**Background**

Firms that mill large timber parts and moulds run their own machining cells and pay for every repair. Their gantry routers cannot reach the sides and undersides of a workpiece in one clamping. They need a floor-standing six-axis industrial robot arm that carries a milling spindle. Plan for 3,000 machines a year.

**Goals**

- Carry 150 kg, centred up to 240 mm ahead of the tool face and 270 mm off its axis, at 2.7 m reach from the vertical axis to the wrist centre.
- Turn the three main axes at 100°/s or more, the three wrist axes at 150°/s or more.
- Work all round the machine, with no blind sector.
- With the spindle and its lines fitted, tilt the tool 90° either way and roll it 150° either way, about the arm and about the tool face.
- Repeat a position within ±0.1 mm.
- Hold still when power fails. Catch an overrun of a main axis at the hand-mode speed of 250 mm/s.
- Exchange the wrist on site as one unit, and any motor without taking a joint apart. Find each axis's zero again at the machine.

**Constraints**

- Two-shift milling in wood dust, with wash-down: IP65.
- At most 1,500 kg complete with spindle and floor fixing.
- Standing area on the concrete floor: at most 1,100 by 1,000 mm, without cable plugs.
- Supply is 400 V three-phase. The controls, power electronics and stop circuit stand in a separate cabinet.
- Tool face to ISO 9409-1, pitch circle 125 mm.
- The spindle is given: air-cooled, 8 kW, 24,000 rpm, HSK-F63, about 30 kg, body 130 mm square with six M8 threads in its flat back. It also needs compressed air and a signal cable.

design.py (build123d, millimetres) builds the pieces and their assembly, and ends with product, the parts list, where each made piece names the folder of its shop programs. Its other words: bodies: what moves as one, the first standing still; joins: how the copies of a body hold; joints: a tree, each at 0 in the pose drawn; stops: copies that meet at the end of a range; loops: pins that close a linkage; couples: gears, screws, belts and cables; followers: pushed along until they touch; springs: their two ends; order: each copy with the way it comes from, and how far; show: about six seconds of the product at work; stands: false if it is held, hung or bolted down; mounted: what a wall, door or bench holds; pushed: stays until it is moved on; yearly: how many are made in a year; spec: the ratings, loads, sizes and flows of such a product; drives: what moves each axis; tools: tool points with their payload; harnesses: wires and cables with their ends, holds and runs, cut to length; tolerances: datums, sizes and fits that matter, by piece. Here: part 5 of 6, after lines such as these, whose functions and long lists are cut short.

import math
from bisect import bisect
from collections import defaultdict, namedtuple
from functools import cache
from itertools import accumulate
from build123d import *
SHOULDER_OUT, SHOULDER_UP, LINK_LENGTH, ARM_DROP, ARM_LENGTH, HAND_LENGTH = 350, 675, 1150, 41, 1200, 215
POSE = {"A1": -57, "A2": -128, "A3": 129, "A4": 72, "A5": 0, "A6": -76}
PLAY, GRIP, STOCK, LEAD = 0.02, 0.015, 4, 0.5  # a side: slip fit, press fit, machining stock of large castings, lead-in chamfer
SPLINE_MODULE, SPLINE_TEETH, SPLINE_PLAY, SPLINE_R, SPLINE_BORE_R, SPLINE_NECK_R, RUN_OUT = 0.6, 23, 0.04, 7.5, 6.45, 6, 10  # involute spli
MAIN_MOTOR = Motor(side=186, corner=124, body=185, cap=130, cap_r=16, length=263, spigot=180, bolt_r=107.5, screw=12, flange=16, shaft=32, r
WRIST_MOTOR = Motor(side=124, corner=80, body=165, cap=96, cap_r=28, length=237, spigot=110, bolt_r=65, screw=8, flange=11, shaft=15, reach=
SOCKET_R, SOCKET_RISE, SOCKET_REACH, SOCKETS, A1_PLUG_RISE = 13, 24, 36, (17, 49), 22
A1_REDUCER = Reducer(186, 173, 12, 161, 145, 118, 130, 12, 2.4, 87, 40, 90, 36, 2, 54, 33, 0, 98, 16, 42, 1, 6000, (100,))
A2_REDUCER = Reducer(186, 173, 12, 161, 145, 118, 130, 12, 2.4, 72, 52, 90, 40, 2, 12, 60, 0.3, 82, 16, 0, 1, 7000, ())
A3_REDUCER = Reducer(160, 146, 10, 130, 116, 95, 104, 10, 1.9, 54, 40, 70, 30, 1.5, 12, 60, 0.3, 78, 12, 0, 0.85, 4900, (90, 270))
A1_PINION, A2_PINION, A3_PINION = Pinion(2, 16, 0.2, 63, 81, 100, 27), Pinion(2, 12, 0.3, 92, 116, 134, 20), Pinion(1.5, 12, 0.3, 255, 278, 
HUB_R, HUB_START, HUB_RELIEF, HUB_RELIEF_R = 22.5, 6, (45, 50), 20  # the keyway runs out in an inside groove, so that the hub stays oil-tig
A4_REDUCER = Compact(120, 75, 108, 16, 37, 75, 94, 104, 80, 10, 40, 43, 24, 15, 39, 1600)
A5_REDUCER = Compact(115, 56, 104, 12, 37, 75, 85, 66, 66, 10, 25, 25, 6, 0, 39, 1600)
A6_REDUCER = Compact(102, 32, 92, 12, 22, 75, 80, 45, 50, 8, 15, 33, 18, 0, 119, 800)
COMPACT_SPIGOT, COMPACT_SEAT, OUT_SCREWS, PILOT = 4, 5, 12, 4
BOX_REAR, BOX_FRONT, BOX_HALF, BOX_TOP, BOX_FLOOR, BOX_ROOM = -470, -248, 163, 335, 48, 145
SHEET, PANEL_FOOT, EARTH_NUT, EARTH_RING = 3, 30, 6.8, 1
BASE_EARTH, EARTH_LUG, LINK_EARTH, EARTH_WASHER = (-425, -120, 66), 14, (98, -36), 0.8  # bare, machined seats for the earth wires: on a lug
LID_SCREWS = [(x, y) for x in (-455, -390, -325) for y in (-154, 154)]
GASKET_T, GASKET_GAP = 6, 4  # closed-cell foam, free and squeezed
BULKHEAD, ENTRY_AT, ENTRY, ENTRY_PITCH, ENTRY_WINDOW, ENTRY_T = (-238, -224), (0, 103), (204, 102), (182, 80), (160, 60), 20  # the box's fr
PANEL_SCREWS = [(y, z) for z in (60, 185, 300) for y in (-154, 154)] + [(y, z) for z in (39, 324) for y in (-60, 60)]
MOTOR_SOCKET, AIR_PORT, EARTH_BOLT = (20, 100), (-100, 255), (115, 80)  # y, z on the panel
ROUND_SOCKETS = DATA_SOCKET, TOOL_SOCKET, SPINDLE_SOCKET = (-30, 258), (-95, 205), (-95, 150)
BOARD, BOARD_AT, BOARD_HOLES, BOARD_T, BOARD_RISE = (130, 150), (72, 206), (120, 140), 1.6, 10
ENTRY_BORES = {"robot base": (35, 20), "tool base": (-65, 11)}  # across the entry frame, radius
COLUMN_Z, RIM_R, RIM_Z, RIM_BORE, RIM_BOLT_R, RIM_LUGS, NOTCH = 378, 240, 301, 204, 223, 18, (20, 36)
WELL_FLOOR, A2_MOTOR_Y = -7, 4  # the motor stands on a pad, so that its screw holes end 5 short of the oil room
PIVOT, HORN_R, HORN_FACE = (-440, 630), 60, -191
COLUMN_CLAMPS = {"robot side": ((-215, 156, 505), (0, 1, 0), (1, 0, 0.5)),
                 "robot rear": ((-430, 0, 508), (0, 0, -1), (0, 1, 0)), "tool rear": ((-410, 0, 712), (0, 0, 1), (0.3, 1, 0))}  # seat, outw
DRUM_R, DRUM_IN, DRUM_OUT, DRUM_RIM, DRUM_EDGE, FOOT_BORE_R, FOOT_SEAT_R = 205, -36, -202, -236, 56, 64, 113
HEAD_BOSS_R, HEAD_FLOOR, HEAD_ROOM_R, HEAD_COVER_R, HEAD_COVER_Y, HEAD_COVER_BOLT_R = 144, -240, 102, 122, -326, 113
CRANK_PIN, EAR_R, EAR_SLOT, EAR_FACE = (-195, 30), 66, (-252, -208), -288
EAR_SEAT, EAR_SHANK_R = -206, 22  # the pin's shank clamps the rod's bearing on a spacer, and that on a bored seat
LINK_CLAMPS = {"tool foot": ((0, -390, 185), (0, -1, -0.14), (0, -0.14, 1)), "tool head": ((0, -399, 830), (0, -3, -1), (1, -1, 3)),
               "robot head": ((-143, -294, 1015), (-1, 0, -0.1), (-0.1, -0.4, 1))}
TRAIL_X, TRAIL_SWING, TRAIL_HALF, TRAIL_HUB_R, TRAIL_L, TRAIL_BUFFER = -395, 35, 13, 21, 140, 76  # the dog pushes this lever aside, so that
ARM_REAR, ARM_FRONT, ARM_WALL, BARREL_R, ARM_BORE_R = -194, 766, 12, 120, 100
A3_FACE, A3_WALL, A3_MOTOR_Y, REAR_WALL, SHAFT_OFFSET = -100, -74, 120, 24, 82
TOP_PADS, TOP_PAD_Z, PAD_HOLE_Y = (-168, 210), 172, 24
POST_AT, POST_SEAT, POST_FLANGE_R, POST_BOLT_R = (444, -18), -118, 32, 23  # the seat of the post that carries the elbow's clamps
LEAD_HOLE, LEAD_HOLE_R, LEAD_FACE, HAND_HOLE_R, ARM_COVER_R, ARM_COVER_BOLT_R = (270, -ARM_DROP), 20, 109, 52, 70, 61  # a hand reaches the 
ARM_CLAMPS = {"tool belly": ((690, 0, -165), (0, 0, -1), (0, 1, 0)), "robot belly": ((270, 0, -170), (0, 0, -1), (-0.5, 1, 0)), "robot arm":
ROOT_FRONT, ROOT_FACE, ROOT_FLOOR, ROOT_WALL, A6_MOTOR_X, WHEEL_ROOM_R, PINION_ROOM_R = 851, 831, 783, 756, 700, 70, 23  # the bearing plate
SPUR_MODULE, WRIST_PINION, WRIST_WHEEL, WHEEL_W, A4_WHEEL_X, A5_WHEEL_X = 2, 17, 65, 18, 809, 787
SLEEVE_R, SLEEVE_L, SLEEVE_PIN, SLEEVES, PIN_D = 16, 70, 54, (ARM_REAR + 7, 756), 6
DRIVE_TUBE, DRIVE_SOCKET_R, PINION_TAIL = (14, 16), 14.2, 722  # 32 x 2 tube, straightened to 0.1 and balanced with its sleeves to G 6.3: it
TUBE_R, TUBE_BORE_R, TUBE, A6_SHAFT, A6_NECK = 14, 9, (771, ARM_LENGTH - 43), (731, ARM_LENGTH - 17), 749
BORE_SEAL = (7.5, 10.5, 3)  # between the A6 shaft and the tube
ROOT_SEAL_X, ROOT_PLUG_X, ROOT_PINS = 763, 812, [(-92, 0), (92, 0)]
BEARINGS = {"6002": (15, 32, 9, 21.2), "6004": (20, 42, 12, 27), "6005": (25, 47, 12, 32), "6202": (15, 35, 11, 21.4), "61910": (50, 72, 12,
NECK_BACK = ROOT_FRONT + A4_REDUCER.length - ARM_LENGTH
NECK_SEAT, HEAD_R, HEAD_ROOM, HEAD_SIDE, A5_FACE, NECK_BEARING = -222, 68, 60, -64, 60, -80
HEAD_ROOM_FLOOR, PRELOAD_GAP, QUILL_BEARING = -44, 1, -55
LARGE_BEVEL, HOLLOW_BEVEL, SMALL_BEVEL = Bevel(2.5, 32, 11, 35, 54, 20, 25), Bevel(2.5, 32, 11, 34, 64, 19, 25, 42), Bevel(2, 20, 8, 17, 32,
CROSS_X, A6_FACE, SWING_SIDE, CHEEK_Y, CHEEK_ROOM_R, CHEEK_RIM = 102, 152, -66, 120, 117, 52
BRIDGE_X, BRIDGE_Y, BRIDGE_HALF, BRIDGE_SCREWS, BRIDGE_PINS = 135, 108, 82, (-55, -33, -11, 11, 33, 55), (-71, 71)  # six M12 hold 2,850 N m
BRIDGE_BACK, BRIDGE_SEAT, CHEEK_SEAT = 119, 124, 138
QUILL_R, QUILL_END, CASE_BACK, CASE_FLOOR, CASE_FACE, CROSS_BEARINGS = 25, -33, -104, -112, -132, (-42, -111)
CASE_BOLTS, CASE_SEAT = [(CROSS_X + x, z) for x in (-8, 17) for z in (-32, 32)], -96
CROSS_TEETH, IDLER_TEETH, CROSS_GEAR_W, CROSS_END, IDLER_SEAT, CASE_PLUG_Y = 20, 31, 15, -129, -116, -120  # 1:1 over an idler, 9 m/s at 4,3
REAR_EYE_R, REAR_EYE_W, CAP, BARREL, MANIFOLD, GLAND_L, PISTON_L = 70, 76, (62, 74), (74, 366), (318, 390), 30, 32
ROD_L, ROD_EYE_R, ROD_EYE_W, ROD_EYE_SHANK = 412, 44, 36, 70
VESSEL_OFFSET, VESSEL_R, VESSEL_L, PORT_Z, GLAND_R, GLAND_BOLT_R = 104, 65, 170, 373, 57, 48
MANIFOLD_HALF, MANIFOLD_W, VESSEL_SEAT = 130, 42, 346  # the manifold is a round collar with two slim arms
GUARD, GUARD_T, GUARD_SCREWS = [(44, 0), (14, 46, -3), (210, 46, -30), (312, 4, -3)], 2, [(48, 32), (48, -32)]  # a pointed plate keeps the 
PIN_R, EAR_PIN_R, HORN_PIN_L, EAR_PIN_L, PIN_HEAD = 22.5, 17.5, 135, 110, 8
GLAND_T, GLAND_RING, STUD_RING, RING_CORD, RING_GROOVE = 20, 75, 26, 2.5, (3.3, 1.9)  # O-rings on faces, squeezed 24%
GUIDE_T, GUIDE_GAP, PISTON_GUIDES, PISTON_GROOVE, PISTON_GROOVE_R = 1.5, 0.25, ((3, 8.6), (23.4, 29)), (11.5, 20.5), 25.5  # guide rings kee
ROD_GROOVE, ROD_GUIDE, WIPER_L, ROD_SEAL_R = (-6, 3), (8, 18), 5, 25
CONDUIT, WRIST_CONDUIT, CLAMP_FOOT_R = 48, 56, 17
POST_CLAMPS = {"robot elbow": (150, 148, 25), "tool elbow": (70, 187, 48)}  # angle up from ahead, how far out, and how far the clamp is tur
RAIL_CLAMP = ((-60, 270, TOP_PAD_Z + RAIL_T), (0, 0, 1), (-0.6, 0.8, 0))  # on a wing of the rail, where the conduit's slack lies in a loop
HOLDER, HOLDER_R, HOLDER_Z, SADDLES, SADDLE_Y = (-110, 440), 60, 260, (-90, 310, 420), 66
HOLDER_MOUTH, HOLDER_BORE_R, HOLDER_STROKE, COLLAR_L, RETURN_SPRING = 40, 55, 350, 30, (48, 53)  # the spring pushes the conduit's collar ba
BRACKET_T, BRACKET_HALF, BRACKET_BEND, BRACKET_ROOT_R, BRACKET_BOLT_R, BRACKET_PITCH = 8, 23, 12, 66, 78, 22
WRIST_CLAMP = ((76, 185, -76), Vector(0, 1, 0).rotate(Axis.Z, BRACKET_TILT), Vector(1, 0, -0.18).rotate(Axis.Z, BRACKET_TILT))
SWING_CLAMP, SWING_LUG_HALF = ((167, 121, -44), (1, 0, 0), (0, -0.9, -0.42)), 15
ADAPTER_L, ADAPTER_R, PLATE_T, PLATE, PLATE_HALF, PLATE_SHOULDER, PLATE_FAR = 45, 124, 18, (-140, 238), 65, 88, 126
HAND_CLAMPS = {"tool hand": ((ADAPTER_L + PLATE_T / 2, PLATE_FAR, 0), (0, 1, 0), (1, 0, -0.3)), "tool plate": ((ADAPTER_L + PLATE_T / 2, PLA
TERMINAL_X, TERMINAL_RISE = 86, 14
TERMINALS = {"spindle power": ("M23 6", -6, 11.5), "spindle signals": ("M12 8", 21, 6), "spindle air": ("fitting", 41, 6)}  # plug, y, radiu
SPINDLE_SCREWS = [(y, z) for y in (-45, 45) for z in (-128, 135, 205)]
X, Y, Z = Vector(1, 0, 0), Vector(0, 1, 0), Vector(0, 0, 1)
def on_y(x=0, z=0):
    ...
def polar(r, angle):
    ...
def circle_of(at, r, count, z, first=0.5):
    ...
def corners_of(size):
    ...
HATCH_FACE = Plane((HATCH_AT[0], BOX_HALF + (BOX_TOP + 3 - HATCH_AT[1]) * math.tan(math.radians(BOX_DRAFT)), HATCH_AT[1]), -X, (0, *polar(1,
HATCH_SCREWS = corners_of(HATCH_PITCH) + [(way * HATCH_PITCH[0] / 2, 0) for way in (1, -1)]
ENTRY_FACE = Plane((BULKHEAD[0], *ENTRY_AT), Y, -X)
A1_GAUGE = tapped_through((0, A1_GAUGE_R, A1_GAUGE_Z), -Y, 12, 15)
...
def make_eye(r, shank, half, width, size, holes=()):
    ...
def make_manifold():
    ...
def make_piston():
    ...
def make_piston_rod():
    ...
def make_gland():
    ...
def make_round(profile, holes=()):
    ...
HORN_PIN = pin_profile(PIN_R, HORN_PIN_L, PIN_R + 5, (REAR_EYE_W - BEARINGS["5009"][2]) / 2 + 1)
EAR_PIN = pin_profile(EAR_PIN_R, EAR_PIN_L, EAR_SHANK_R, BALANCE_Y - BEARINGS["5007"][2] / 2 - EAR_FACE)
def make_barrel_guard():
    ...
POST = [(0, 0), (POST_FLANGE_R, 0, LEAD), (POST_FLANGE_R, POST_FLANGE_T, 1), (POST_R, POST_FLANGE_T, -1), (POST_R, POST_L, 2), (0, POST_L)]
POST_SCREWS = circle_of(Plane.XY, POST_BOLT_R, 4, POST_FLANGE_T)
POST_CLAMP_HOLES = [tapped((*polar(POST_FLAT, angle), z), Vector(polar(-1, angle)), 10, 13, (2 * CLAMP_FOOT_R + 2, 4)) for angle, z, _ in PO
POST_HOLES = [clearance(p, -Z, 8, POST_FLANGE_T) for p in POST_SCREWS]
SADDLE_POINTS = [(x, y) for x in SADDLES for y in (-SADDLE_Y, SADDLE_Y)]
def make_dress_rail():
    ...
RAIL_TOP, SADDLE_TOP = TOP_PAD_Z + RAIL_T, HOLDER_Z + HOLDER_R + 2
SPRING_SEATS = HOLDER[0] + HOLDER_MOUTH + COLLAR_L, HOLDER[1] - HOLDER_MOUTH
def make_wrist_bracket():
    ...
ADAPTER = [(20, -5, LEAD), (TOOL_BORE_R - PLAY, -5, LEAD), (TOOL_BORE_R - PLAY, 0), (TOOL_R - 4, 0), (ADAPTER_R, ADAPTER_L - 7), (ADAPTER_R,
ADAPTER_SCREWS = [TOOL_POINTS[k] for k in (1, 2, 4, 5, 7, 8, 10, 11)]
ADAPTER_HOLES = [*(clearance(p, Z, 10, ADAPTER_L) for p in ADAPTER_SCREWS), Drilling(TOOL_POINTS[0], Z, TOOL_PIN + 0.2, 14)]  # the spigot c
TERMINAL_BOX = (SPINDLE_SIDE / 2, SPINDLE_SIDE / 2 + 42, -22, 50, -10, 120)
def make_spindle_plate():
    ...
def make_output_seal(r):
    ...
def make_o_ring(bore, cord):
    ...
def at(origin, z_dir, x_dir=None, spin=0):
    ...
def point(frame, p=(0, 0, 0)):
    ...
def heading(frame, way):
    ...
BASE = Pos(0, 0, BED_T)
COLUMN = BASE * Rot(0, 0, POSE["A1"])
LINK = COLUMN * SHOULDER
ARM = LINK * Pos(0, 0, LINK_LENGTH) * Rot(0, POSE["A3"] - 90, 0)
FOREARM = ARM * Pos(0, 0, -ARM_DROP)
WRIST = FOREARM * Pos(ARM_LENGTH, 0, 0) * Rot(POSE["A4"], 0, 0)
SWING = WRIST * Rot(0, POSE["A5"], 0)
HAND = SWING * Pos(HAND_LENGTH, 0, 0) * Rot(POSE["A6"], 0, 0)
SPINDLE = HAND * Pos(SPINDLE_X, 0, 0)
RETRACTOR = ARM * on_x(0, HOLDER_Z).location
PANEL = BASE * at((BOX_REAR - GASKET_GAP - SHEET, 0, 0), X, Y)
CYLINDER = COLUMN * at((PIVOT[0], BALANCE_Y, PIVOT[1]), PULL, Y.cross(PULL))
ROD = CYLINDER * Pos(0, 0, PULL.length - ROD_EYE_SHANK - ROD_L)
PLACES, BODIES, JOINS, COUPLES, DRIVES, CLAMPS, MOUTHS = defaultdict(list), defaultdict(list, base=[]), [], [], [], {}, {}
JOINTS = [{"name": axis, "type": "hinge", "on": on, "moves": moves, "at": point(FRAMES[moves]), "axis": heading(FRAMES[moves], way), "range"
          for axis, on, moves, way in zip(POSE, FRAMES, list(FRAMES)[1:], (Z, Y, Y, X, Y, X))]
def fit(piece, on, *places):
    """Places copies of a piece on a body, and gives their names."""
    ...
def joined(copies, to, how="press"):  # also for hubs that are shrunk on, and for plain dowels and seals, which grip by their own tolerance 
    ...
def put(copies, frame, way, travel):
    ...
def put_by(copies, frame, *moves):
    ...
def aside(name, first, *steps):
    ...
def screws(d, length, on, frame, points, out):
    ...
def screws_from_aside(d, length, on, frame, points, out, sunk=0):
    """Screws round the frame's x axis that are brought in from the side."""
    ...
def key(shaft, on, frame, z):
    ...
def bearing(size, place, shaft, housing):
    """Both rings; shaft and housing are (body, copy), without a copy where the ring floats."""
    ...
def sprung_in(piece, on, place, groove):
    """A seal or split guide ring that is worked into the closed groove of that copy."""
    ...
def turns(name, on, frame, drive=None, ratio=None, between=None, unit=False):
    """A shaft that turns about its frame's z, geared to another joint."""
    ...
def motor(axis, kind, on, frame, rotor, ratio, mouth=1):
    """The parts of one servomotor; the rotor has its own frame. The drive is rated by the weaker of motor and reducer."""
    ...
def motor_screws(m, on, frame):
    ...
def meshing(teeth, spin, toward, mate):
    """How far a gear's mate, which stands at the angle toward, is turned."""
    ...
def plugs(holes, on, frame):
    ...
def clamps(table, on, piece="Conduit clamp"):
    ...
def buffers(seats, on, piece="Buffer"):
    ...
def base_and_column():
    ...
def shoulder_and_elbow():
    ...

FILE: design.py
def wrist():
    along, spur = FOREARM * at((0, 0, 0), X, Z), WRIST_WHEEL / WRIST_PINION
    apex, roll = FOREARM * at((ARM_LENGTH, 0, 0), -X, Z), 90 - POSE["A4"]
    case4, case5, case6 = along * Pos(0, 0, ROOT_FRONT), WRIST * at((0, A5_FACE, 0), Y, X), SWING * at((A6_FACE, 0, 0), X, Z)
    wheel5 = WRIST * at((0, 0, 0), Y, -X, roll + 180 / LARGE_BEVEL.teeth)
    first = roll - 180 + 180 / SMALL_BEVEL.teeth + POSE["A5"]
    between = meshing(CROSS_TEETH, first, 180, IDLER_TEETH)
    second = meshing(IDLER_TEETH, between, 180, CROSS_TEETH)
    *crosses, idle = (SWING * at((x, 0, 0), -Y, -X, spin) for x, spin in ((0, first), (CROSS_X, second), (CROSS_X / 2, between)))
    wheel6 = SWING * at((CROSS_X, 0, 0), X, -Y, 180 - second + 180 / SMALL_BEVEL.teeth)
    lines = [FOREARM * axis.location * Rot(0, 0, teeth * 360 / WRIST_PINION) for axis, teeth in zip(PINION_AXES, (0, 9))]

    def unit(axis, on, case, out, shaft):
        return fit(f"{axis} reducer case", on, case) + fit(f"{axis} reducer output", out, case * Rot(0, 0, POSE[axis])) + fit(f"{axis} reducer input", f"{axis} input", shaft)

    units = unit("A4", "arm", case4, "wrist", case4), unit("A5", "wrist", case5, "swing", wheel5 * Pos(0, 0, A5_FACE)), unit("A6", "swing", case6, "hand", wheel6 * Pos(0, 0, A6_FACE - CROSS_X))
    for axis, on, case, c, parts in zip(("A4", "A5", "A6"), ("arm", "wrist", "swing"), (case4, case5, case6), (A4_REDUCER, A5_REDUCER, A6_REDUCER), units):
        turns(f"{axis} input", on, case, axis, -c.ratio, [parts[2], parts[1]], unit=True)
    turns("A4 rotor", "arm", lines[0], "A4 input", -spur, ["A4 pinion-1", "A4 wheel-1"])
    turns("A5 tube", "wrist", along, "A5 input", 1, ["Hollow mitre gear-1", "Large mitre gear-1"])
    turns("A5 rotor", "arm", lines[1], "A5 tube", -spur, ["A5 pinion-1", "A5 wheel-1"])
    turns("A6 cross shaft 2", "swing", crosses[1], "A6 input", -1, ["Small mitre gear-3", "Small mitre gear-4"])
    turns("A6 idler", "swing", idle, "A6 cross shaft 2", -CROSS_TEETH / IDLER_TEETH, ["A6 idler-1", "Cross shaft-2"])
    turns("A6 cross shaft 1", "swing", crosses[0], "A6 idler", -IDLER_TEETH / CROSS_TEETH, ["Cross shaft-1", "A6 idler-1"])
    turns("A6 rotor", "wrist", along, "A6 cross shaft 1", 1, ["Small mitre gear-1", "Small mitre gear-2"])

    tube, shaft = fit("A5 tube", "A5 tube", along), fit("A6 shaft", "A6 rotor", along)
    mitre = joined(fit("Hollow mitre gear", "A5 tube", apex), tube[0]), joined(fit("Small mitre gear", "A6 rotor", apex), shaft[0])
    steps = [aside("wrist tube", tube, put(bearing("6005", along * Pos(0, 0, ARM_LENGTH + NECK_BEARING), ("A5 tube", tube[0]), ("wrist",)), along, Z, 50),
                   put(fit("Tube spacer", "A5 tube", along * Pos(0, 0, ARM_LENGTH + NECK_BEARING + 12)), along, Z, 50)),
             aside("hollow mitre gear", mitre[0], put(bearing("6002", along * Pos(0, 0, ARM_LENGTH - HOLLOW_BEVEL.seat), ("A6 rotor", shaft[0]), ("A5 tube", mitre[0][0])), along, Z, 20))]
    case_steps = []
    for k, frame in enumerate(crosses):
        on = f"A6 cross shaft {k + 1}"
        cross_shaft = fit("Cross shaft", on, frame)
        rings = [bearing("6002", frame * Pos(0, 0, -y - BEARINGS["6002"][2]), (on, cross_shaft[0]), housing) for y, housing in zip(CROSS_BEARINGS, (("swing", "Gear case-1"), ("swing",)))]
        case_steps += [put(rings[1], frame, Z, 35), put(cross_shaft, frame, Z, 125), put(rings[0], frame, -Z, 30), put(fit("Shim ring", on, frame * Pos(0, 0, SMALL_BEVEL.back)), frame, -Z, 25),
                       key(15, on, frame, CROSS_KEY), put(joined(fit("Small mitre gear", on, frame), cross_shaft[0]), frame, -Z, 25)]
    idler, idler_pin = fit("A6 idler", "A6 idler", idle), joined(fit("Idler pin", "swing", idle), "Gear case-1")
    steps += [aside("idler", idler, put(bearing("6202", idle * Pos(0, 0, IDLER_BEARING[0]), ("swing",), ("A6 idler", idler[0])), idle, Z, 20)),
              aside("gear case", fit("Gear case", "swing", SWING), put(joined(fit("Seal sleeve", "swing", SWING * on_y().location), "Gear case-1"), SWING, Y, 40),
                    *case_steps, put(["@idler"], idle, Z, 25), put(idler_pin, idle, Z, 50), *plugs(CASE_PLUGS, "swing", SWING)),
              aside("A4 reducer", units[0], put(joined(fit("A5 tube seal", "wrist", WRIST * at((NECK_BACK, 0, 0), -X)), units[0][1]), along, Z, 15)),
              aside("A5 reducer", units[1], put(joined(fit("Large mitre gear", "A5 input", wheel5), units[1][2]), wheel5, -Z, 30)),
              aside("A6 reducer", units[2], put(joined(fit("Small mitre gear", "A6 input", wheel6), units[2][2]), wheel6, -Z, 30),
                    put(fit("Swing housing", "swing", SWING), SWING, -X, 60), screws(8, 35, "swing", case6, circle_of(Plane.XY, A6_REDUCER.bolt_r, A6_REDUCER.bolts, A6_REDUCER.seat), Z),
                    put(joined(fit("Hardened dowel 10x24", "swing", *(SWING * at((BRIDGE_X, BRIDGE_Y - 12, z), Y) for z in BRIDGE_PINS)), "Swing housing-1"), SWING, Y, 20),
                    *plugs(SWING_PLUGS, "swing", SWING), *buffers(A5_SEATS, "swing", "Small buffer"))]
    root_steps, outboard, shafts, rear = [], [], [], []
    for axis, line, up, ratio in zip(("A4", "A5"), lines, (1, -1), (A4_REDUCER.ratio, A5_REDUCER.ratio)):
        on = f"{axis} rotor"
        pinion = fit(f"{axis} pinion", on, line)
        root_steps += [put(joined(fit("Pinion seal", "arm", line * Pos(0, 0, ROOT_SEAL_X)), "Wrist root-1"), line, Z, 80),
                       put(bearing("6004", line * Pos(0, 0, ROOT_FLOOR - 12), (on, pinion[0]), ("arm", "Wrist root-1")), line, Z, 80), put(pinion, line, Z, 135)]
        outboard.append(put(bearing("6002", line * Pos(0, 0, ROOT_FACE), (on, pinion[0]), ("arm",)), line, -Z, 15))
        bar = fit("Drive shaft", on, line)
        steps.append(aside(f"{axis} shaft", bar, put(joined(fit("Shaft sleeve", on, line * Pos(0, 0, SLEEVES[0])), bar[0]), line, -Z, 40), put(joined(fit("Shaft sleeve", on, line * at((0, 0, SLEEVES[1]), -Z, X)), bar[0]), line, Z, 40),
                           put(joined(fit("Dowel 6x32", on, *(line * at((0, -DRIVE_TUBE[1], z), Y) for z in SHAFT_PINS)), bar[0]), line, Y, 40)))
        shafts += [put([f"@{axis} shaft"], line, -Z, 45), put(fit("Set screw", on, line * at((SPLINE_R + 6, 0, SLEEVES[1] - SLEEVE_SCREW), X)), line, X, 12)]
        frame = FOREARM * at((ARM_REAR, 0, up * SHAFT_OFFSET), X, Z * up)
        rear += [put(motor(axis, "Wrist", "arm", frame, line * Pos(0, 0, ARM_REAR), ratio * spur, -up), line, -Z, 60), motor_screws(WRIST_MOTOR, "arm", frame)]
    frame6 = along * Pos(0, 0, A6_MOTOR_X)
    motor6 = motor("A6", "Wrist", "arm", frame6, frame6, A6_REDUCER.ratio, 0)
    flange = HAND * at((0, 0, 0), X, Z)
    return [*steps,
            aside("wrist root", fit("Wrist root", "arm", FOREARM), *root_steps, put(joined(fit("A6 shaft seal", "arm", along * Pos(0, 0, ROOT_SEAL_X)), "Wrist root-1"), along, Z, 80),
                  put(bearing("6005", along * Pos(0, 0, ROOT_FLOOR - 12), ("A5 tube", tube[0]), ("arm", "Wrist root-1")), along, Z, 70),
                  put(joined(fit("Hardened dowel 10x24", "arm", *(FOREARM * at((ROOT_FACE - 12, *p), X) for p in ROOT_PINS)), "Wrist root-1"), along, Z, 20), *plugs(ROOT_PLUGS, "arm", FOREARM)),
            aside("bearing plate", fit("Bearing plate", "arm", FOREARM), *outboard),
            aside("A6 motor", motor6, put(fit("A6 coupling", "A6 rotor", frame6 * Pos(0, 0, HUB_START)), along, Z, 45)),
            aside("wrist", fit("Wrist body", "wrist", WRIST), put(bearing("61910", WRIST * at((0, QUILL_BEARING, 0), Y), ("swing",), ("wrist", "Wrist body-1")), WRIST, Y, 125),
                  put(joined(fit("Quill seal", "wrist", WRIST * at((0, HEAD_SIDE, 0), Y)), "Wrist body-1"), WRIST, -Y, 30),
                  put(fit("Preload spring", "wrist", WRIST * at((NECK_SHOULDER - PRELOAD_GAP, 0, 0), X)), WRIST, -X, 200), put(["@wrist tube"], WRIST, -X, 260),
                  put_by(["@hollow mitre gear"], WRIST, X * 34, Y * 120), put(shaft, along, -Z, 430), put_by(fit("Shim ring", "A6 rotor", apex * Pos(0, 0, SMALL_BEVEL.back)), WRIST, X * 20, Y * 120),
                  key(15, "A6 rotor", along, A6_SHAFT_KEY), put_by(mitre[1], WRIST, X * 20, Y * 120),
                  put(joined(fit("Tube bore seal", "A5 tube", along * at((0, 0, TUBE[0] + BORE_SEAL[2] + LEAD), -Z)), tube[0]), along, -Z, 50), *plugs(NECK_PLUGS, "wrist", WRIST),
                  put(["@A4 reducer"], along, -Z, 240), screws(10, 40, "wrist", WRIST, [h.at for h in NECK_HOLES[:OUT_SCREWS]], X), put(["@bearing plate"], along, -Z, 130),
                  put(joined(fit("A4 wheel", "A4 input", along * Pos(0, 0, A4_WHEEL_X)), units[0][2]), along, -Z, 110),
                  {"put": fit("Retaining ring", "A5 tube", along * Pos(0, 0, A5_WHEEL_X + WHEEL_W)), "in_place": "opened"},
                  put(joined(fit("A5 wheel", "A5 tube", along * Pos(0, 0, A5_WHEEL_X)), tube[0]), along, -Z, 90), put(fit("Tube spacer", "A5 tube", along * Pos(0, 0, ROOT_FLOOR)), along, -Z, 90),
                  put(["@wrist root"], along, -Z, 120), screws(8, 80, "arm", FOREARM, [p + X * (ROOT_FRONT + A4_REDUCER.seat) for p in SHORT_BOLTS], X),
                  put(["@A6 motor"], along, -Z, 90), motor_screws(WRIST_MOTOR, "arm", frame6),
                  put(["@A5 reducer"], WRIST, Y, 50), screws(8, 50, "wrist", case5, circle_of(Plane.XY, A5_REDUCER.bolt_r, A5_REDUCER.bolts, A5_REDUCER.seat), Z),
                  put(["@A6 reducer"], SWING, X, 80), put(["@gear case"], SWING, -Y, 70), screws(8, 40, "swing", SWING, [(x, CASE_SEAT, z) for x, z in CASE_BOLTS], -Y),
                  put(fit("Swing cheek", "swing", SWING), SWING, Y, 90), screws(12, 35, "swing", SWING, [(BRIDGE_X, BRIDGE_SEAT, z) for z in BRIDGE_SCREWS], Y),
                  screws(10, 30, "swing", SWING, [h.at for h in CHEEK_HOLES[:OUT_SCREWS]], Y),
                  put(fit("Gear cover", "swing", SWING), SWING, -Y, 20), screws(6, 16, "swing", SWING, [h.at for h in GEAR_COVER_HOLES], -Y),
                  put(fit("Tool flange", "hand", flange), HAND, X, 20), screws(8, 22, "hand", flange, [h.at for h in TOOL_FLANGE_HOLES[-OUT_SCREWS:]], Z), *shafts),
            put(["@wrist"], ARM, X, 980), *screws_from_aside(8, 140, "arm", FOREARM, [p + X * (ROOT_FRONT + A4_REDUCER.seat) for p in LONG_BOLTS], X, A4_REDUCER.case_l - A4_REDUCER.seat),  # for the driver, A4 turns the fork's open side to each
            *rear]


def counterbalance():
    JOINTS.append({"name": "cylinder", "type": "hinge", "on": "column", "moves": "cylinder", "at": point(CYLINDER), "axis": heading(COLUMN, Y)})
    JOINTS.append({"name": "rod", "type": "slide", "on": "cylinder", "moves": "rod", "at": point(CYLINDER), "axis": heading(CYLINDER, Z)})
    eye, gland, piston = ROD * at((0, 0, ROD_L + ROD_EYE_SHANK), Y, -Z), CYLINDER * Pos(0, 0, MANIFOLD[1]), ROD * Pos(0, 0, -PISTON_L)
    pins = (("Horn pin", 160, "column", COLUMN * at((PIVOT[0], HORN_PIN_END - HORN_PIN_L, PIVOT[1]), Y)), ("Ear pin", 140, "link", LINK * at((CRANK_PIN[0], EAR_FACE, CRANK_PIN[1]), Y)))
    rear = CYLINDER * at((0, 0, 0), Y, Z)
    guard = rear * Pos(0, 0, -REAR_EYE_W / 2 - GUARD_T)
    return [aside("gland", fit("Gland", "cylinder", gland), sprung_in("Rod seal", "cylinder", gland * at((0, 0, ROD_GROOVE[1]), -Z), "Gland-1"), sprung_in("Rod guide ring", "cylinder", gland * Pos(0, 0, ROD_GUIDE[0]), "Gland-1"),
                  put(joined(fit("Rod wiper", "cylinder", gland * Pos(0, 0, GLAND_L - WIPER_L)), "Gland-1"), gland, Z, 15)),
            aside("rod", fit("Piston rod", "rod", ROD), put(fit("Stud M20x50", "rod", ROD * Pos(0, 0, 22)), ROD, -Z, 40), put(fit("Stud seal", "rod", piston * Pos(0, 0, PISTON_FLOOR - RING_GROOVE[1] / 2)), ROD, -Z, 40),
                  put(fit("Piston", "rod", piston), ROD, -Z, 40), sprung_in("Piston seal", "rod", piston * Pos(0, 0, PISTON_GROOVE[0]), "Piston-1"),
                  *(sprung_in("Piston guide ring", "rod", piston * Pos(0, 0, z), "Piston-1") for z, _ in PISTON_GUIDES), put(["@gland"], ROD, Z, 260),
                  put(joined(fit("Rod bellows", "cylinder", gland), "Gland-1"), ROD, Z, 260),
                  put(fit("Stud M20x50", "rod", ROD * Pos(0, 0, ROD_L + 24)), ROD, Z, 40), put(fit("Rod eye", "rod", eye), ROD, Z, 40),
                  put(bearing("5007", eye * Pos(0, 0, -ROD_EYE_W / 2), ("link", "Ear pin-1"), ("rod", "Rod eye-1")), eye, Z, 45)),
            aside("counterbalance", fit("Cylinder barrel", "cylinder", CYLINDER),  # MAG fillet welds
                  put(joined(fit("Manifold", "cylinder", CYLINDER), "Cylinder barrel-1", "weld"), CYLINDER, Z, 60), put(joined(fit("End cap", "cylinder", CYLINDER), "Cylinder barrel-1", "weld"), CYLINDER, -Z, 20),
                  put(joined(fit("Rear eye", "cylinder", rear), "End cap-1", "weld"), CYLINDER, -Z, 20),
                  put(bearing("5009", rear * Pos(0, 0, -BEARINGS["5009"][2] / 2), ("column", "Horn pin-1"), ("cylinder", "Rear eye-1")), rear, Z, 60), put(fit("Horn spacer", "column", rear * Pos(0, 0, BEARINGS["5009"][2] / 2)), rear, Z, 30),
                  put(fit("Gland seal", "cylinder", gland * Pos(0, 0, -RING_GROOVE[1] / 2)), gland, Z, 10), put(["@rod"], CYLINDER, Z, 300), screws(10, 35, "cylinder", gland, [h.at for h in GLAND_HOLES], Z),
                  *(put_by(fit("Accumulator", "cylinder", CYLINDER * Pos(s * VESSEL_OFFSET, 0, VESSEL_SEAT)), CYLINDER, Z * -16, X * s * 120) for s in (1, -1)),
                  *(put(fit(piece, "cylinder", CYLINDER * at((s * MANIFOLD_HALF, 0, PORT_Z), X * s)), CYLINDER, X * s, 20) for piece, s in (("Burst disc", 1), ("Screw plug", -1))),
                  put(fit("Pressure gauge", "cylinder", CYLINDER * at(GAUGE_PORT, -Y)) + fit("Charging valve", "cylinder", CYLINDER * at(VALVE_PORT, -Y)), CYLINDER, -Y, 20),
                  put(fit("Barrel guard", "cylinder", guard), guard, -Z, 40), screws(6, 12, "cylinder", guard, GUARD_SCREWS, -Z)),
            put(fit("Ear spacer", "link", LINK * at((CRANK_PIN[0], EAR_SEAT, CRANK_PIN[1]), -Y)), LINK, -Y, 100), put_by(["@counterbalance"], CYLINDER, Z * -135, Y * -300),
            *(step for pin, length, on, place in pins for step in (put(fit(pin, on, place), place, -Z, 140), screws(12, length, on, place, [(0, 0, -PIN_HEAD)], -Z)))]


def gasket(piece, cover, out=Z):
    """It lies squeezed under the plane of its cover."""
    return put(fit(piece, "base", cover * Pos(0, 0, -(GASKET_GAP + GASKET_T) / 2)), cover, out, 20)

def earth_screw(on, place):
    """It clamps a wire's ring on a serrated washer."""
    return [put(fit("Earth washer", on, place), place, Z, 20), screws(8, 16, on, place, [(0, 0, EARTH_WASHER + EARTH_RING)], Z)]


EARTH_POINTS = {"base": BASE * at(BASE_EARTH, -X, Y), "link": LINK * at((LINK_EARTH[0], DRUM_OUT, LINK_EARTH[1]), -Y, Z)}  # the wire leaves along x


def electrics():
    posts = around(BOARD_AT, BOARD_HOLES)
    sockets = fit("Motor cable socket", "base", PANEL * at(MOTOR_SOCKET, -Z, X)) + fit("Round socket", "base", *(PANEL * at(p, -Z, X) for p in ROUND_SOCKETS))
    entry, cover = BASE * ENTRY_FACE.offset(GASKET_GAP).location, ARM * on_y(*LEAD_HOLE).offset(LEAD_FACE).location
    CLAMPS.update({name: {"by": "Cable entry-1", "at": point(entry, (u, 0, ENTRY_T / 2)), "along": heading(BASE, X)} for name, (u, _) in ENTRY_BORES.items()})
    return [gasket("Entry gasket", entry), put(fit("Cable entry", "base", entry), entry, Z, 240), screws(6, 35, "base", entry, [(*p, ENTRY_T) for p in corners_of(ENTRY_PITCH)], Z),
            *(step for on, place in EARTH_POINTS.items() for step in earth_screw(on, place)), *clamps(COLUMN_CLAMPS, "column"), *clamps(LINK_CLAMPS, "link"), *clamps(ARM_CLAMPS, "arm", "Small cable clamp"),
            put(fit("Arm cover", "arm", cover), ARM, Y, 30), screws(6, 12, "arm", cover, circle_of(Plane.XY, ARM_COVER_BOLT_R, 4, SHEET), Z),
            put(joined(fit("Lead grommet", "arm", cover * Pos(0, 0, SHEET)), "Arm cover-1"), ARM, Y, 30), gasket("Panel gasket", PANEL * Pos(0, 0, SHEET + GASKET_GAP), -Z),
            aside("panel", fit("Connector panel", "base", PANEL), put(sockets + fit("Air fitting", "base", PANEL * at(AIR_PORT, -Z)), PANEL, -Z, 30), screws(3, 8, "base", PANEL, [(*p, -4) for p in SOCKET_SCREWS], -Z),
                  screws(8, 30, "base", PANEL, [EARTH_BOLT], -Z), *(put(fit("Earth nut", "base", PANEL * Pos(*EARTH_BOLT, SHEET + k * (EARTH_NUT + EARTH_RING))), PANEL, Z, 30) for k in range(3)),
                  put(fit("Fitting nut", "base", PANEL * Pos(*AIR_PORT, SHEET)), PANEL, Z, 20),
                  put(fit("Standoff", "base", *(PANEL * Pos(*p, SHEET) for p in posts)), PANEL, Z, 10), put(fit("Resolver board", "base", PANEL * Pos(*BOARD_AT, SHEET + BOARD_RISE)), PANEL, Z, 20),
                  screws(3, 8, "base", PANEL, [(*p, SHEET + BOARD_RISE + BOARD_T) for p in posts], Z)),
            put(["@panel"], BASE, -X, 60), screws(6, 16, "base", PANEL, PANEL_SCREWS, -Z)]


def tool():
    flange, plate, post = HAND * at((0, 0, 0), X, Z), HAND * at((ADAPTER_L, 0, 0), X, Z), at((POST_AT[0], POST_SEAT, POST_AT[1]), -Y, X)
    spindle = [name for part in ("body", "fan", "nose", "cover", "terminal box") for name in fit(f"Spindle {part}", "hand", SPINDLE)] + fit("Spindle shaft", "spindle", SPINDLE)
    turns("spindle", "hand", SPINDLE)
    holder = fit("Spring holder", "arm", ARM) + fit("Conduit collar", "collar", RETRACTOR * Pos(0, 0, SPRING_SEATS[0] - COLLAR_L)) + fit("Return spring", "arm", RETRACTOR * Pos(0, 0, SPRING_SEATS[0]))
    JOINTS.append({"name": "collar", "type": "slide", "on": "arm", "moves": "collar", "at": point(RETRACTOR), "axis": heading(RETRACTOR, Z), "range": [0, HOLDER_STROKE], "holds_by": "load"})
    DRIVES.append({"joint": "spindle", "by": [spindle[0], spindle[-1]], "rated": 6.4, "peak": 7.6, "speed": 24000 * 6})
    return [put(joined(fit("Hardened dowel 10x24", "hand", flange * Pos(TOOL_POINTS[0] - Z * 13)), "Tool flange-1"), HAND, X, 20), put(fit("Spindle adapter", "hand", flange), HAND, X, 20),
            put(fit("Spindle plate", "hand", plate), HAND, X, 20), screws(10, 65, "hand", plate, [p + Z * 7 for p in ADAPTER_SCREWS], Z),
            put(spindle, HAND, X, 30), *screws_from_aside(8, 30, "hand", HAND, [Vector(ADAPTER_L, *p) for p in SPINDLE_SCREWS], -X),
            put(joined(fit("Collet chuck", "spindle", SPINDLE), spindle[-1]) + fit("Cutter", "spindle", SPINDLE), SPINDLE, -Z, 40),
            put(fit("Dress bracket", "arm", ARM * post), ARM, -Y, 30), screws(8, 20, "arm", ARM * post, POST_SCREWS, Z),
            *clamps({name: (point(post, h.at), heading(post, -h.along), heading(post, Z.rotate(Axis((0, 0, 0), h.along), -POST_CLAMPS[name][2]))) for name, h in zip(POST_CLAMPS, POST_CLAMP_HOLES)}, "arm"),
            put_by(fit("Wrist bracket", "wrist", WRIST), WRIST, X * 3, (Y - Z) * 110), screws(8, 25, "wrist", WRIST, [(NECK_SEAT + BRACKET_T, *p) for p in BRACKET_SCREWS], X),
            *clamps({"tool wrist": WRIST_CLAMP}, "wrist", "Wrist conduit clamp"), *clamps({"tool swing": SWING_CLAMP}, "swing", "Lead clamp"), *clamps(HAND_CLAMPS, "hand", "Lead clamp"),
            put(fit("Dress rail", "arm", ARM * Pos(0, 0, TOP_PAD_Z)), ARM, Z, 30), screws(10, 25, "arm", ARM, [(x, y, RAIL_TOP) for x in TOP_PADS for y in (-PAD_HOLE_Y, PAD_HOLE_Y)], Z),
            *clamps({"tool left": RAIL_CLAMP}, "arm", "Wrist conduit clamp"), put(holder, ARM, Z, 30), screws(8, 150, "arm", ARM, [(*p, SADDLE_TOP) for p in SADDLE_POINTS], Z)]


def trailing_stop():
    pivot = BASE * Pos(TRAIL_X, 0, RIM_Z)
    turns("trailing stop", "base", pivot)
    JOINTS[-1]["range"] = [-TRAIL_SWING, TRAIL_SWING]
    return [*buffers(A1_SEATS, "base", "Small buffer"), put(fit("Trailing stop", "trailing stop", pivot), BASE, Z, 40), put(joined(fit("Stop pin", "base", pivot), "Base-1"), BASE, Z, 65)]


def covers():
    hatch = BASE * HATCH_FACE.offset(GASKET_GAP).location
    return [put(fit("Head cover", "link", LINK * at((0, HEAD_COVER_Y - SHEET, LINK_LENGTH), Y, X)), LINK, -Y, 40), screws(6, 12, "link", LINK, circle_of(HEAD_AXIS, HEAD_COVER_BOLT_R, 3, HEAD_COVER_Y - SHEET, 0.25), -Y),
            put(fit("Box lid", "base", BASE * Pos(0, 0, BOX_TOP)), BASE, Z, 20), screws(6, 12, "base", BASE, [(*p, BOX_TOP + SHEET) for p in LID_SCREWS], Z),
            gasket("Hatch gasket", hatch), put(fit("Box hatch", "base", hatch), hatch, Z, 20), screws(6, 16, "base", hatch, [(*p, SHEET) for p in HATCH_SCREWS], Z)]


def gauges():
    seats = (("base", BASE, A1_GAUGE), ("link", LINK, A2_GAUGE), ("link", LINK, A3_GAUGE), ("arm", FOREARM * at((ROOT_FRONT, 0, 0), X, Z), CASE_GAUGES[A4_REDUCER]),
             ("swing", SWING, A5_GAUGE), ("swing", SWING * at((A6_FACE, 0, 0), X, Z), CASE_GAUGES[A6_REDUCER]))
    return [put(fit("Long gauge cartridge" if h is A1_GAUGE else "Gauge cartridge", on, frame * at(h.at, -h.along)), frame, -h.along, 250 if h is A1_GAUGE or h is A2_GAUGE else 35) for on, frame, h in seats]


ORDER = [*base_and_column(), *shoulder_and_elbow(), *wrist(), *counterbalance(), *electrics(), *gauges(), *tool(), *trailing_stop(), *covers()]


# ---- Wiring
# Supplies, all from the cabinet, which is left out with its drivers, contactors and stop button (that cuts the drives and the brake supply):
#   400 V three-phase from a driver each: A1 to A3 17 A (47 A at peak), A4 to A6 7 A (16 A at peak), by one module of the motor socket an axis, and single screened cores, which bear the twist of A1:
#     40 A contacts for U, V, W and the motor's earth, which also earths column and arm, 10 A contacts for the brake; the socket frame's leading PE contacts earth the link arm and the panel's stud, and a strap from there the base
#   24 V from the brake outputs, 1.2 A an axis, by two wires from the same module; a brake holds when it is dead
#   24 V 0.5 A and RS-485 by the data socket to the resolver board, which makes 12 V for the excitation and 3.3 V for its logic
#   resolver and thermistor of each motor: headers J1 to J6 of that board, by one resolver cable an axis; its screen goes by the ninth pin, the board's rim and spacers to the panel
#   380 V 18 A from the spindle's inverter by the spindle socket; 24 V 0.6 A for its fan and tool sensor, and its thermistor, by the tool socket; 6 bar air for the tool release: all in the dress pack
# To change the wrist, the arm's cover comes off and the two A6 plugs are drawn.
HOSE = f"conduit {CONDUIT}"
PLUGS = {"power": "M23 6", "resolver": "M23 12"}
POWER_PINS = {"U": "1", "V": "2", "PE": "3", "BRAKE": "4", "BRAKE_0V": "5", "W": "6"}  # M23 5+PE: the third is the leading earth contact
SIGNAL_COLOURS = ("white", "brown", "green", "yellow", "grey", "pink", "blue", "red", "black")  # DIN 47100; the last is the screen's drain wire, sleeved


def resolver_nets(axis):
    return "EXC1", "EXC2", f"{axis}_SIN", f"{axis}_SIN_LO", f"{axis}_COS", f"{axis}_COS_LO", f"{axis}_TEMP", "GND", "SCREEN"


def power_net(motor, core):
    return core if core == "PE" else f"{motor}_{core}"


def end(on, by, frame, p, out, **words):
    return {"on": on, "by": by, "at": point(frame, p), "out": heading(frame, out), **words}


def hold(frame, p, along, **words):
    return {"at": point(frame, p), "along": heading(frame, Vector(along).normalized()), **words}


def way(frame, *points):
    return [point(frame, p) for p in points]


def run(*via, cover=HOSE, **words):
    return {"via": list(via), "cover": cover, **words}


def signal_cable(start, to, nets):
    return {"kind": f"{len(nets)}x0.25 twisted pair screened robot cable", "d": 6.8, "from": start, "to": to, "cores": [[net, str(k + 1), str(k + 1), SIGNAL_COLOURS[k], 0.1] for k, net in enumerate(nets)]}


def earth_end(on):
    place = EARTH_POINTS[on]
    return end(f"Screw M8x16-{list(EARTH_POINTS).index(on) + 1}", "ring M8", place, (0, 0, EARTH_WASHER), X, row=heading(place, Z))


def earth_strap():
    ends = {"panel": end("Earth nut-2", "ring M8", PANEL, (*EARTH_BOLT, SHEET + 2 * EARTH_NUT + EARTH_RING), Vector(polar(1, 215)), row=heading(PANEL, Z)), "base": earth_end("base")}
    return {"name": "Earth strap", "after": "@panel", "ends": ends, "runs": [["panel", 230, *way(BASE, (-395, 0, BOX_FLOOR + 8)), "base"]], "wires": [["PE", "panel.1", "base.1", "6 mm2 green-yellow flex"]]}


def cable_set():
    ends = {"X30": end("Motor cable socket-1", "heavy-duty 37", PANEL, (*MOTOR_SOCKET, 20), Z, row=heading(PANEL, X), amps=40, fitted_in_place=True),
            "earth": end("Earth nut-1", "ring M8", PANEL, (*EARTH_BOLT, SHEET + EARTH_NUT), Y, row=heading(PANEL, Z)), "link earth": earth_end("link")}
    cables, wires = [], [["PE", "X30.PE", f"{to}.1", "4 mm2 green-yellow flex"] for to in ("earth", "link earth")]  # the socket's frame has a terminal for each
    for k, axis in enumerate(POSE):
        ends[f"J{k + 1}"] = {"board": "Resolver board-1", "ref": f"J{k + 1}", "keyed": "numbered sleeves"}
        for i, (use, plug) in enumerate(PLUGS.items()):
            ends[f"{axis} {use}"] = end(MOUTHS[axis][i][0], plug, MOUTHS[axis][i][1], (0, 0, 0), Z, **({"after": "@wrist"} if axis == "A6" else {}))
        size, d, amps = (4, 6.3, 17) if k < 3 else (1.5, 4.6, 7)
        cables += [{"kind": f"1x{size} screened robot cable", "d": d, "from": "X30", "to": f"{axis} power", "cores": [[power_net(axis, core), str(6 * k + i), POWER_PINS[core], colour, amps]]}
                   for i, (core, colour) in enumerate((("U", "black"), ("V", "brown"), ("W", "grey")), 1)] + [signal_cable(f"J{k + 1}", f"{axis} resolver", resolver_nets(axis))]
        wires += [[power_net(axis, core), f"X30.{6 * k + i}", f"{axis} power.{POWER_PINS[core]}", *rest]
                  for i, (core, *rest) in enumerate((("PE", f"{size} mm2 green-yellow flex"), ("BRAKE", "1 mm2 white flex", 1.2), ("BRAKE_0V", "1 mm2 blue flex", 1.2)), 4)]
    holds = {name: clamp for name, clamp in CLAMPS.items() if name.startswith("robot")}
    holds |= {"column fork": hold(COLUMN, (-130, 211, 548), (1, 0, 0.5)), "arm fork": hold(ARM, (-245, 205, -155), (-0.3, 1, 0)),
              "A1": hold(COLUMN, (-231, 180, 792), (0, *polar(1, A1_PLUG_RISE))), "A2": hold(COLUMN, (150, A2_MOTOR_Y + 218, 764), X), "A3": hold(ARM, (-190, 330, 89), X),
              "A4": hold(ARM, (-392, 200, 113), Y), "A5": hold(ARM, (-392, 190, -195), Y), "A6": hold(ARM, (LEAD_HOLE[0], LEAD_FACE, LEAD_HOLE[1]), Y, by="Lead grommet-1")}
    runs = [["X30", 146, "robot base"], ["X30", 155, "earth"], ["robot foot", 200, *way(LINK, (35, -245, 60), (85, -220, 25)), "link earth"], *([f"J{k + 1}", 209 + 4 * k, "robot base"] for k in range(6)),
            run("robot base", 1430, *way(BASE, (-90, 25, 105), (0, 13, 215)), *way(COLUMN, (0, 13, 440), (5, 15, 700), (45, 115, 840), (20, 211, 680)), "column fork", cover="braid"),  # its cores lie loose, and twist over 0.7 m
            run("column fork", 95, "robot side", cover="braid"),
            run("column fork", 545, *way(COLUMN, (-50, 270, 640), (-150, 320, 800)), "A1", cover="braid"), run("column fork", 385, *way(COLUMN, (20, 260, 660)), "A2", cover="braid"),
            run("robot side", 363, *way(COLUMN, (-370, 160, 455)), "robot rear"),
            run("robot rear", 1300, *way(COLUMN, (-380, -220, 420), (-180, -370, 420), (150, -390, 420), (400, -360, 500)), "robot foot"),
            run("robot foot", 960, *way(LINK, (50, -300, 330), (-10, -330, 600), (-126, -325, 775)), "robot head", cover="conduit 36"),
            run("robot head", 870, *way(LINK, (-115, -395, 1085)), *way(ARM, (155, -470, -55), (345, -435, 0)), "robot elbow", cover="conduit 36"),
            run("robot elbow", 390, *way(ARM, (355, -175, -45), (335, -125, -135), (305, -65, -185)), "robot belly", 545, *way(ARM, (190, 100, -185), (0, 128, -165)), "robot arm", 142, "arm fork", cover="braid"),
            run("arm fork", 385, *way(ARM, (-280, 305, -90), (-290, 330, 40)), "A3", cover="braid"), run("arm fork", 440, *way(ARM, (-290, 300, -100), (-370, 300, 60)), "A4", cover="braid"),
            run("arm fork", 270, *way(ARM, (-325, 290, -178)), "A5", cover="braid"), run("robot belly", 400, *way(ARM, (235, 140, -175), (255, 205, -95)), "A6", cover="braid"),
            *([axis, length, f"{axis} {use}"] for axis, lengths in zip(POSE, ((109, 93), (102, 105), (91, 97), (102, 105), (92, 95), (190, 160))) for use, length in zip(PLUGS, lengths))]
    return {"name": "Cable set", "after": "@panel", "ends": ends, "holds": holds, "runs": runs, "cables": cables, "wires": wires}


def data_link():
    return {"name": "Data link", "after": "Resolver board-1", "runs": [run("X31", 90, "J7", cover="twisted")],
            "ends": {"X31": end("Round socket-1", "solder", PANEL, (*DATA_SOCKET, 14), Z, row=heading(PANEL, Y), pitch=3), "J7": {"board": "Resolver board-1", "ref": "J7"}},
            "wires": [[net, f"X31.{k}", f"J7.{k}", f"AWG22 {colour}", 0.5] for k, (net, colour) in enumerate((("+24V", "red"), ("GND", "black"), ("RS485_A", "green"), ("RS485_B", "yellow")), 1)]}


def dress_pack():
    ends = {"X71": end("Round socket-2", "M23 12", PANEL, (*TOOL_SOCKET, 14), Z, fitted_in_place=True), "X72": end("Round socket-3", "M23 6", PANEL, (*SPINDLE_SOCKET, 14), Z, fitted_in_place=True),
            "air": end("Air fitting-1", "fitting", PANEL, (*AIR_PORT, 16), Z)}
    ends |= {name: end("Spindle terminal box-1", by, SPINDLE, (TERMINAL_X, y, TERMINAL_BOX[5] + TERMINAL_RISE), Z) for name, (by, y, _) in TERMINALS.items()}
    holds = {name: clamp for name, clamp in CLAMPS.items() if name.startswith("tool")}
    holds["spindle fork"] = hold(SPINDLE, (TERMINAL_X + 40, 50, 290), (0.45, 0.45, 1))
    runs = [["X71", 190, "tool base"], ["X72", 165, "tool base"], ["air", 295, "tool base"],
            run("tool base", 1575, *way(BASE, (-90, -40, 105), (0, -22, 215)), *way(COLUMN, (0, -22, 440), (-5, -22, 720), (-100, 60, 880), (-330, 170, 850)), "tool rear", cover="braid"),
            run("tool rear", 1420, *way(COLUMN, (-450, -200, 790), (-400, -330, 680), (-220, -370, 540), (50, -410, 520), (250, -435, 660)), "tool foot"),
            run("tool foot", 648, "tool head"),
            run("tool head", 1120, *way(LINK, (120, -570, 905)), *way(ARM, (390, -640, -45), (505, -500, -5)), "tool elbow"),
            run("tool elbow", 610, *way(ARM, (425, -250, 50), (470, -185, 30), (590, -145, -105), (670, -70, -180)), "tool belly", cover="orange sleeve"),
            run("tool belly", 1210, *way(ARM, (650, 130, -165), (480, 200, -110), (260, 250, -20), (160, 190, 120), (60, 165, 225)), "tool left", cover="conduit 23"),
            run("tool left", 2890, *way(ARM, (-170, 425, 240), (-340, 545, 240), (-530, 500, 240), (-630, 325, 245), (-560, 135, 250), (-390, 30, HOLDER_Z),
                                        *((x, 0, HOLDER_Z) for x in range(HOLDER[0] - 55, HOLDER[1], 110)), (680, 20, 225), (830, 45, 180), (1000, 80, 160), (1110, 115, 160)),
                "tool wrist", cover=f"conduit {WRIST_CONDUIT}"),  # it slides in the holder, and takes the collar along
            run("tool wrist", 480, *way(WRIST, (165, 265, -125), (215, 270, -110), (205, 205, -10)), "tool swing",
                995, *way(HAND, (-30, 125, -30), (-60, 165, -200), (-145, 215, -270), (-190, 235, -130), (-80, 175, 15)), "tool hand",
                310, *way(HAND, (112, 125, 30), (65, 108, 125)), "tool plate", cover="sleeve"),
            run("tool plate", 665, *way(HAND, (115, 150, 310), (210, 190, 405), (300, 165, 455), (315, 105, 390)), "spindle fork", cover="orange sleeve"),
            *(["spindle fork", length, name] for name, length in zip(TERMINALS, (118, 134, 172)))]
    phases = (("U", "black", 18), ("V", "brown", 18), ("W", "grey", 18), ("PE", "green-yellow", 0))
    cables = [*({"kind": "1x4 screened robot cable", "d": 6.3, "from": "X72", "to": "spindle power", "cores": [[power_net("SPINDLE", core), POWER_PINS[core], POWER_PINS[core], *rest]]} for core, *rest in phases),  # single cores bear the twist of A6
              signal_cable("X71", "spindle signals", ("FAN_24V", "FAN_0V", "PTC_1", "PTC_2", "SENSOR_24V", "SENSOR_0V", "TOOL_CLAMPED", "TOOL_RELEASED")),
              {"kind": "PU hose 8x6", "d": 8, "from": "air", "to": "spindle air"}]
    return {"name": "Dress pack", "after": "Spring holder-1", "ends": ends, "holds": holds, "runs": runs, "cables": cables}


HARNESSES = [cable_set(), earth_strap(), data_link(), dress_pack()]


def copies(piece, shape):
    return [place * shape for place in PLACES[piece]]


if __name__ == "__main__":
    assembly = Compound(children=[
        *copies("Bedplate", make_bedplate()),  # Bedplate
        *copies("Base", make_base()),  # Base
        *copies("Box lid", make_box_lid()),  # Box lid
        *copies("Box hatch", make_box_hatch()),  # Box hatch
        *copies("Panel gasket", make_gasket("Panel gasket")),  # Panel gasket
        *copies("Hatch gasket", make_gasket("Hatch gasket")),  # Hatch gasket
        *copies("Entry gasket", make_gasket("Entry gasket")),  # Entry gasket
        *copies("Trailing stop", make_trailing_stop()),  # Trailing stop
        *copies("Stop dog", make_stop_dog()),  # Stop dog
        *copies("Connector panel", make_connector_panel()),  # Connector panel
        *copies("Resolver board", make_resolver_board()),  # Resolver board
        *copies("Stop rim", make_stop_rim()),  # Stop rim
        *copies("Column", make_column()),  # Column
        *copies("Link arm", make_link_arm()),  # Link arm
        *copies("Head cover", make_head_cover()),  # Head cover
        *copies("Arm housing", make_arm_housing()),  # Arm housing
        *copies("Arm cover", make_arm_cover()),  # Arm cover
        *copies("Wrist root", make_wrist_root()),  # Wrist root
        *copies("Bearing plate", make_bearing_plate()),  # Bearing plate
        *copies("Wrist body", make_wrist_body()),  # Wrist body
        *copies("Swing housing", make_swing_housing()),  # Swing housing
        *copies("Swing cheek", make_swing_cheek()),  # Swing cheek
        *copies("Gear case", make_gear_case()),  # Gear case
        *copies("Gear cover", make_gear_cover()),  # Gear cover
        *copies("Tool flange", make_tool_flange()),  # Tool flange
        *copies("A1 input pinion", make_input_pinion(A1_PINION)),  # A1 input pinion
        *copies("A2 input pinion", make_input_pinion(A2_PINION)),  # A2 input pinion
        *copies("A3 input pinion", make_input_pinion(A3_PINION)),  # A3 input pinion
        *copies("A4 pinion", make_wrist_pinion(A4_WHEEL_X)),  # A4 pinion
        *copies("A5 pinion", make_wrist_pinion(A5_WHEEL_X)),  # A5 pinion
        *copies("A4 wheel", make_a4_wheel()),  # A4 wheel
        *copies("A5 wheel", make_a5_wheel()),  # A5 wheel
        *copies("A6 idler", make_idler()),  # A6 idler
        *copies("Idler pin", make_round(IDLER_PIN)),  # Idler pin
        *copies("Drive shaft", make_drive_shaft()),  # Drive shaft
        *copies("Shaft sleeve", make_shaft_sleeve()),  # Shaft sleeve
        *copies("A5 tube", make_a5_tube()),  # A5 tube
        *copies("A6 shaft", make_a6_shaft()),  # A6 shaft
        *copies("A6 coupling", make_a6_coupling()),  # A6 coupling
        *copies("Cross shaft", make_cross_shaft()),  # Cross shaft
        *copies("Manifold", make_manifold()),  # Manifold
        *copies("Cylinder barrel", make_round(BARREL_PROFILE, BARREL_HOLES)),  # Cylinder barrel
        *copies("End cap", make_round(END_CAP)),  # End cap
        *copies("Rear eye", make_eye(*REAR_EYE, REAR_EYE_HOLES)),  # Rear eye
        *copies("Barrel guard", make_barrel_guard()),  # Barrel guard
        *copies("Rod eye", make_eye(*ROD_EYE, ROD_EYE_HOLES)),  # Rod eye
        *copies("Piston", make_piston()),  # Piston
        *copies("Piston rod", make_piston_rod()),  # Piston rod
        *copies("Gland", make_gland()),  # Gland
        *copies("Horn pin", make_round(HORN_PIN)),  # Horn pin
        *copies("Ear pin", make_round(EAR_PIN)),  # Ear pin
        *copies("Tube spacer", make_round(SPACERS["Tube spacer"])),  # Tube spacer
        *copies("Horn spacer", make_round(SPACERS["Horn spacer"])),  # Horn spacer
        *copies("Ear spacer", make_round(SPACERS["Ear spacer"])),  # Ear spacer
        *copies("Seal sleeve", make_round(SEAL_SLEEVE)),  # Seal sleeve
        *copies("Cable liner", make_round(CABLE_LINER)),  # Cable liner
        *copies("Stop pin", make_round(STOP_PIN)),  # Stop pin
        *copies("Dress bracket", make_round(POST, POST_HOLES + POST_CLAMP_HOLES)),  # Dress bracket
        *copies("Wrist bracket", make_wrist_bracket()),  # Wrist bracket
        *copies("Dress rail", make_dress_rail()),  # Dress rail
        *copies("Spindle adapter", make_round(ADAPTER, ADAPTER_HOLES)),  # Spindle adapter
        *copies("Spindle plate", make_spindle_plate()),  # Spindle plate
        *copies("Main motor housing", make_motor_housing(MAIN_MOTOR)),  # Main motor housing
        *copies("Main motor stator", make_motor_stator(MAIN_MOTOR)),  # Main motor stator
        *copies("Main motor rotor", make_motor_rotor(MAIN_MOTOR)),  # Main motor rotor
        *copies("Main motor brake", make_motor_brake(MAIN_MOTOR)),  # Main motor brake
        *copies("Main motor resolver", make_motor_resolver(MAIN_MOTOR)),  # Main motor resolver
        *copies("Main motor socket", make_motor_socket()),  # Main motor socket
        *copies("Wrist motor housing", make_motor_housing(WRIST_MOTOR)),  # Wrist motor housing
        *copies("Wrist motor stator", make_motor_stator(WRIST_MOTOR)),  # Wrist motor stator
        *copies("Wrist motor rotor", make_motor_rotor(WRIST_MOTOR)),  # Wrist motor rotor
        *copies("Wrist motor brake", make_motor_brake(WRIST_MOTOR)),  # Wrist motor brake
        *copies("Wrist motor resolver", make_motor_resolver(WRIST_MOTOR)),  # Wrist motor resolver
        *copies("Wrist motor socket", make_motor_socket()),  # Wrist motor socket
        *copies("Wrist motor straight socket", make_round(STRAIGHT_SOCKET)),  # Wrist motor straight socket

        *copies("A1 reducer case", make_reducer_case(A1_REDUCER)),  # A1 reducer case
        *copies("A1 reducer carrier", make_reducer_carrier(A1_REDUCER)),  # A1 reducer carrier
        *copies("A1 main bearing", make_main_bearing(A1_REDUCER)),  # A1 main bearing
        *copies("A1 output seal", make_output_seal(A1_REDUCER)),  # A1 output seal
        *copies("A1 spigot seal", make_o_ring(2 * A1_REDUCER.body_r - 5, 3)),  # A1 spigot seal
        *copies("A1 crankshaft", make_crankshaft(A1_REDUCER)),  # A1 crankshaft
        *copies("A1 first cycloid disc", make_cycloid_disc(A1_REDUCER, 1)),  # A1 first cycloid disc
        *copies("A1 second cycloid disc", make_cycloid_disc(A1_REDUCER, -1)),  # A1 second cycloid disc
        *copies("A2 reducer case", make_reducer_case(A2_REDUCER)),  # A2 reducer case
        *copies("A2 reducer carrier", make_reducer_carrier(A2_REDUCER)),  # A2 reducer carrier
        *copies("A2 main bearing", make_main_bearing(A2_REDUCER)),  # A2 main bearing
        *copies("A2 output seal", make_output_seal(A2_REDUCER)),  # A2 output seal
        *copies("A2 spigot seal", make_o_ring(2 * A2_REDUCER.body_r - 5, 3)),  # A2 spigot seal
        *copies("A2 crankshaft", make_crankshaft(A2_REDUCER)),  # A2 crankshaft
        *copies("A2 first cycloid disc", make_cycloid_disc(A2_REDUCER, 1)),  # A2 first cycloid disc
        *copies("A2 second cycloid disc", make_cycloid_disc(A2_REDUCER, -1)),  # A2 second cycloid disc
        *copies("A3 reducer case", make_reducer_case(A3_REDUCER)),  # A3 reducer case
        *copies("A3 reducer carrier", make_reducer_carrier(A3_REDUCER)),  # A3 reducer carrier
        *copies("A3 main bearing", make_main_bearing(A3_REDUCER)),  # A3 main bearing
        *copies("A3 output seal", make_output_seal(A3_REDUCER)),  # A3 output seal
        *copies("A3 spigot seal", make_o_ring(2 * A3_REDUCER.body_r - 5, 3)),  # A3 spigot seal
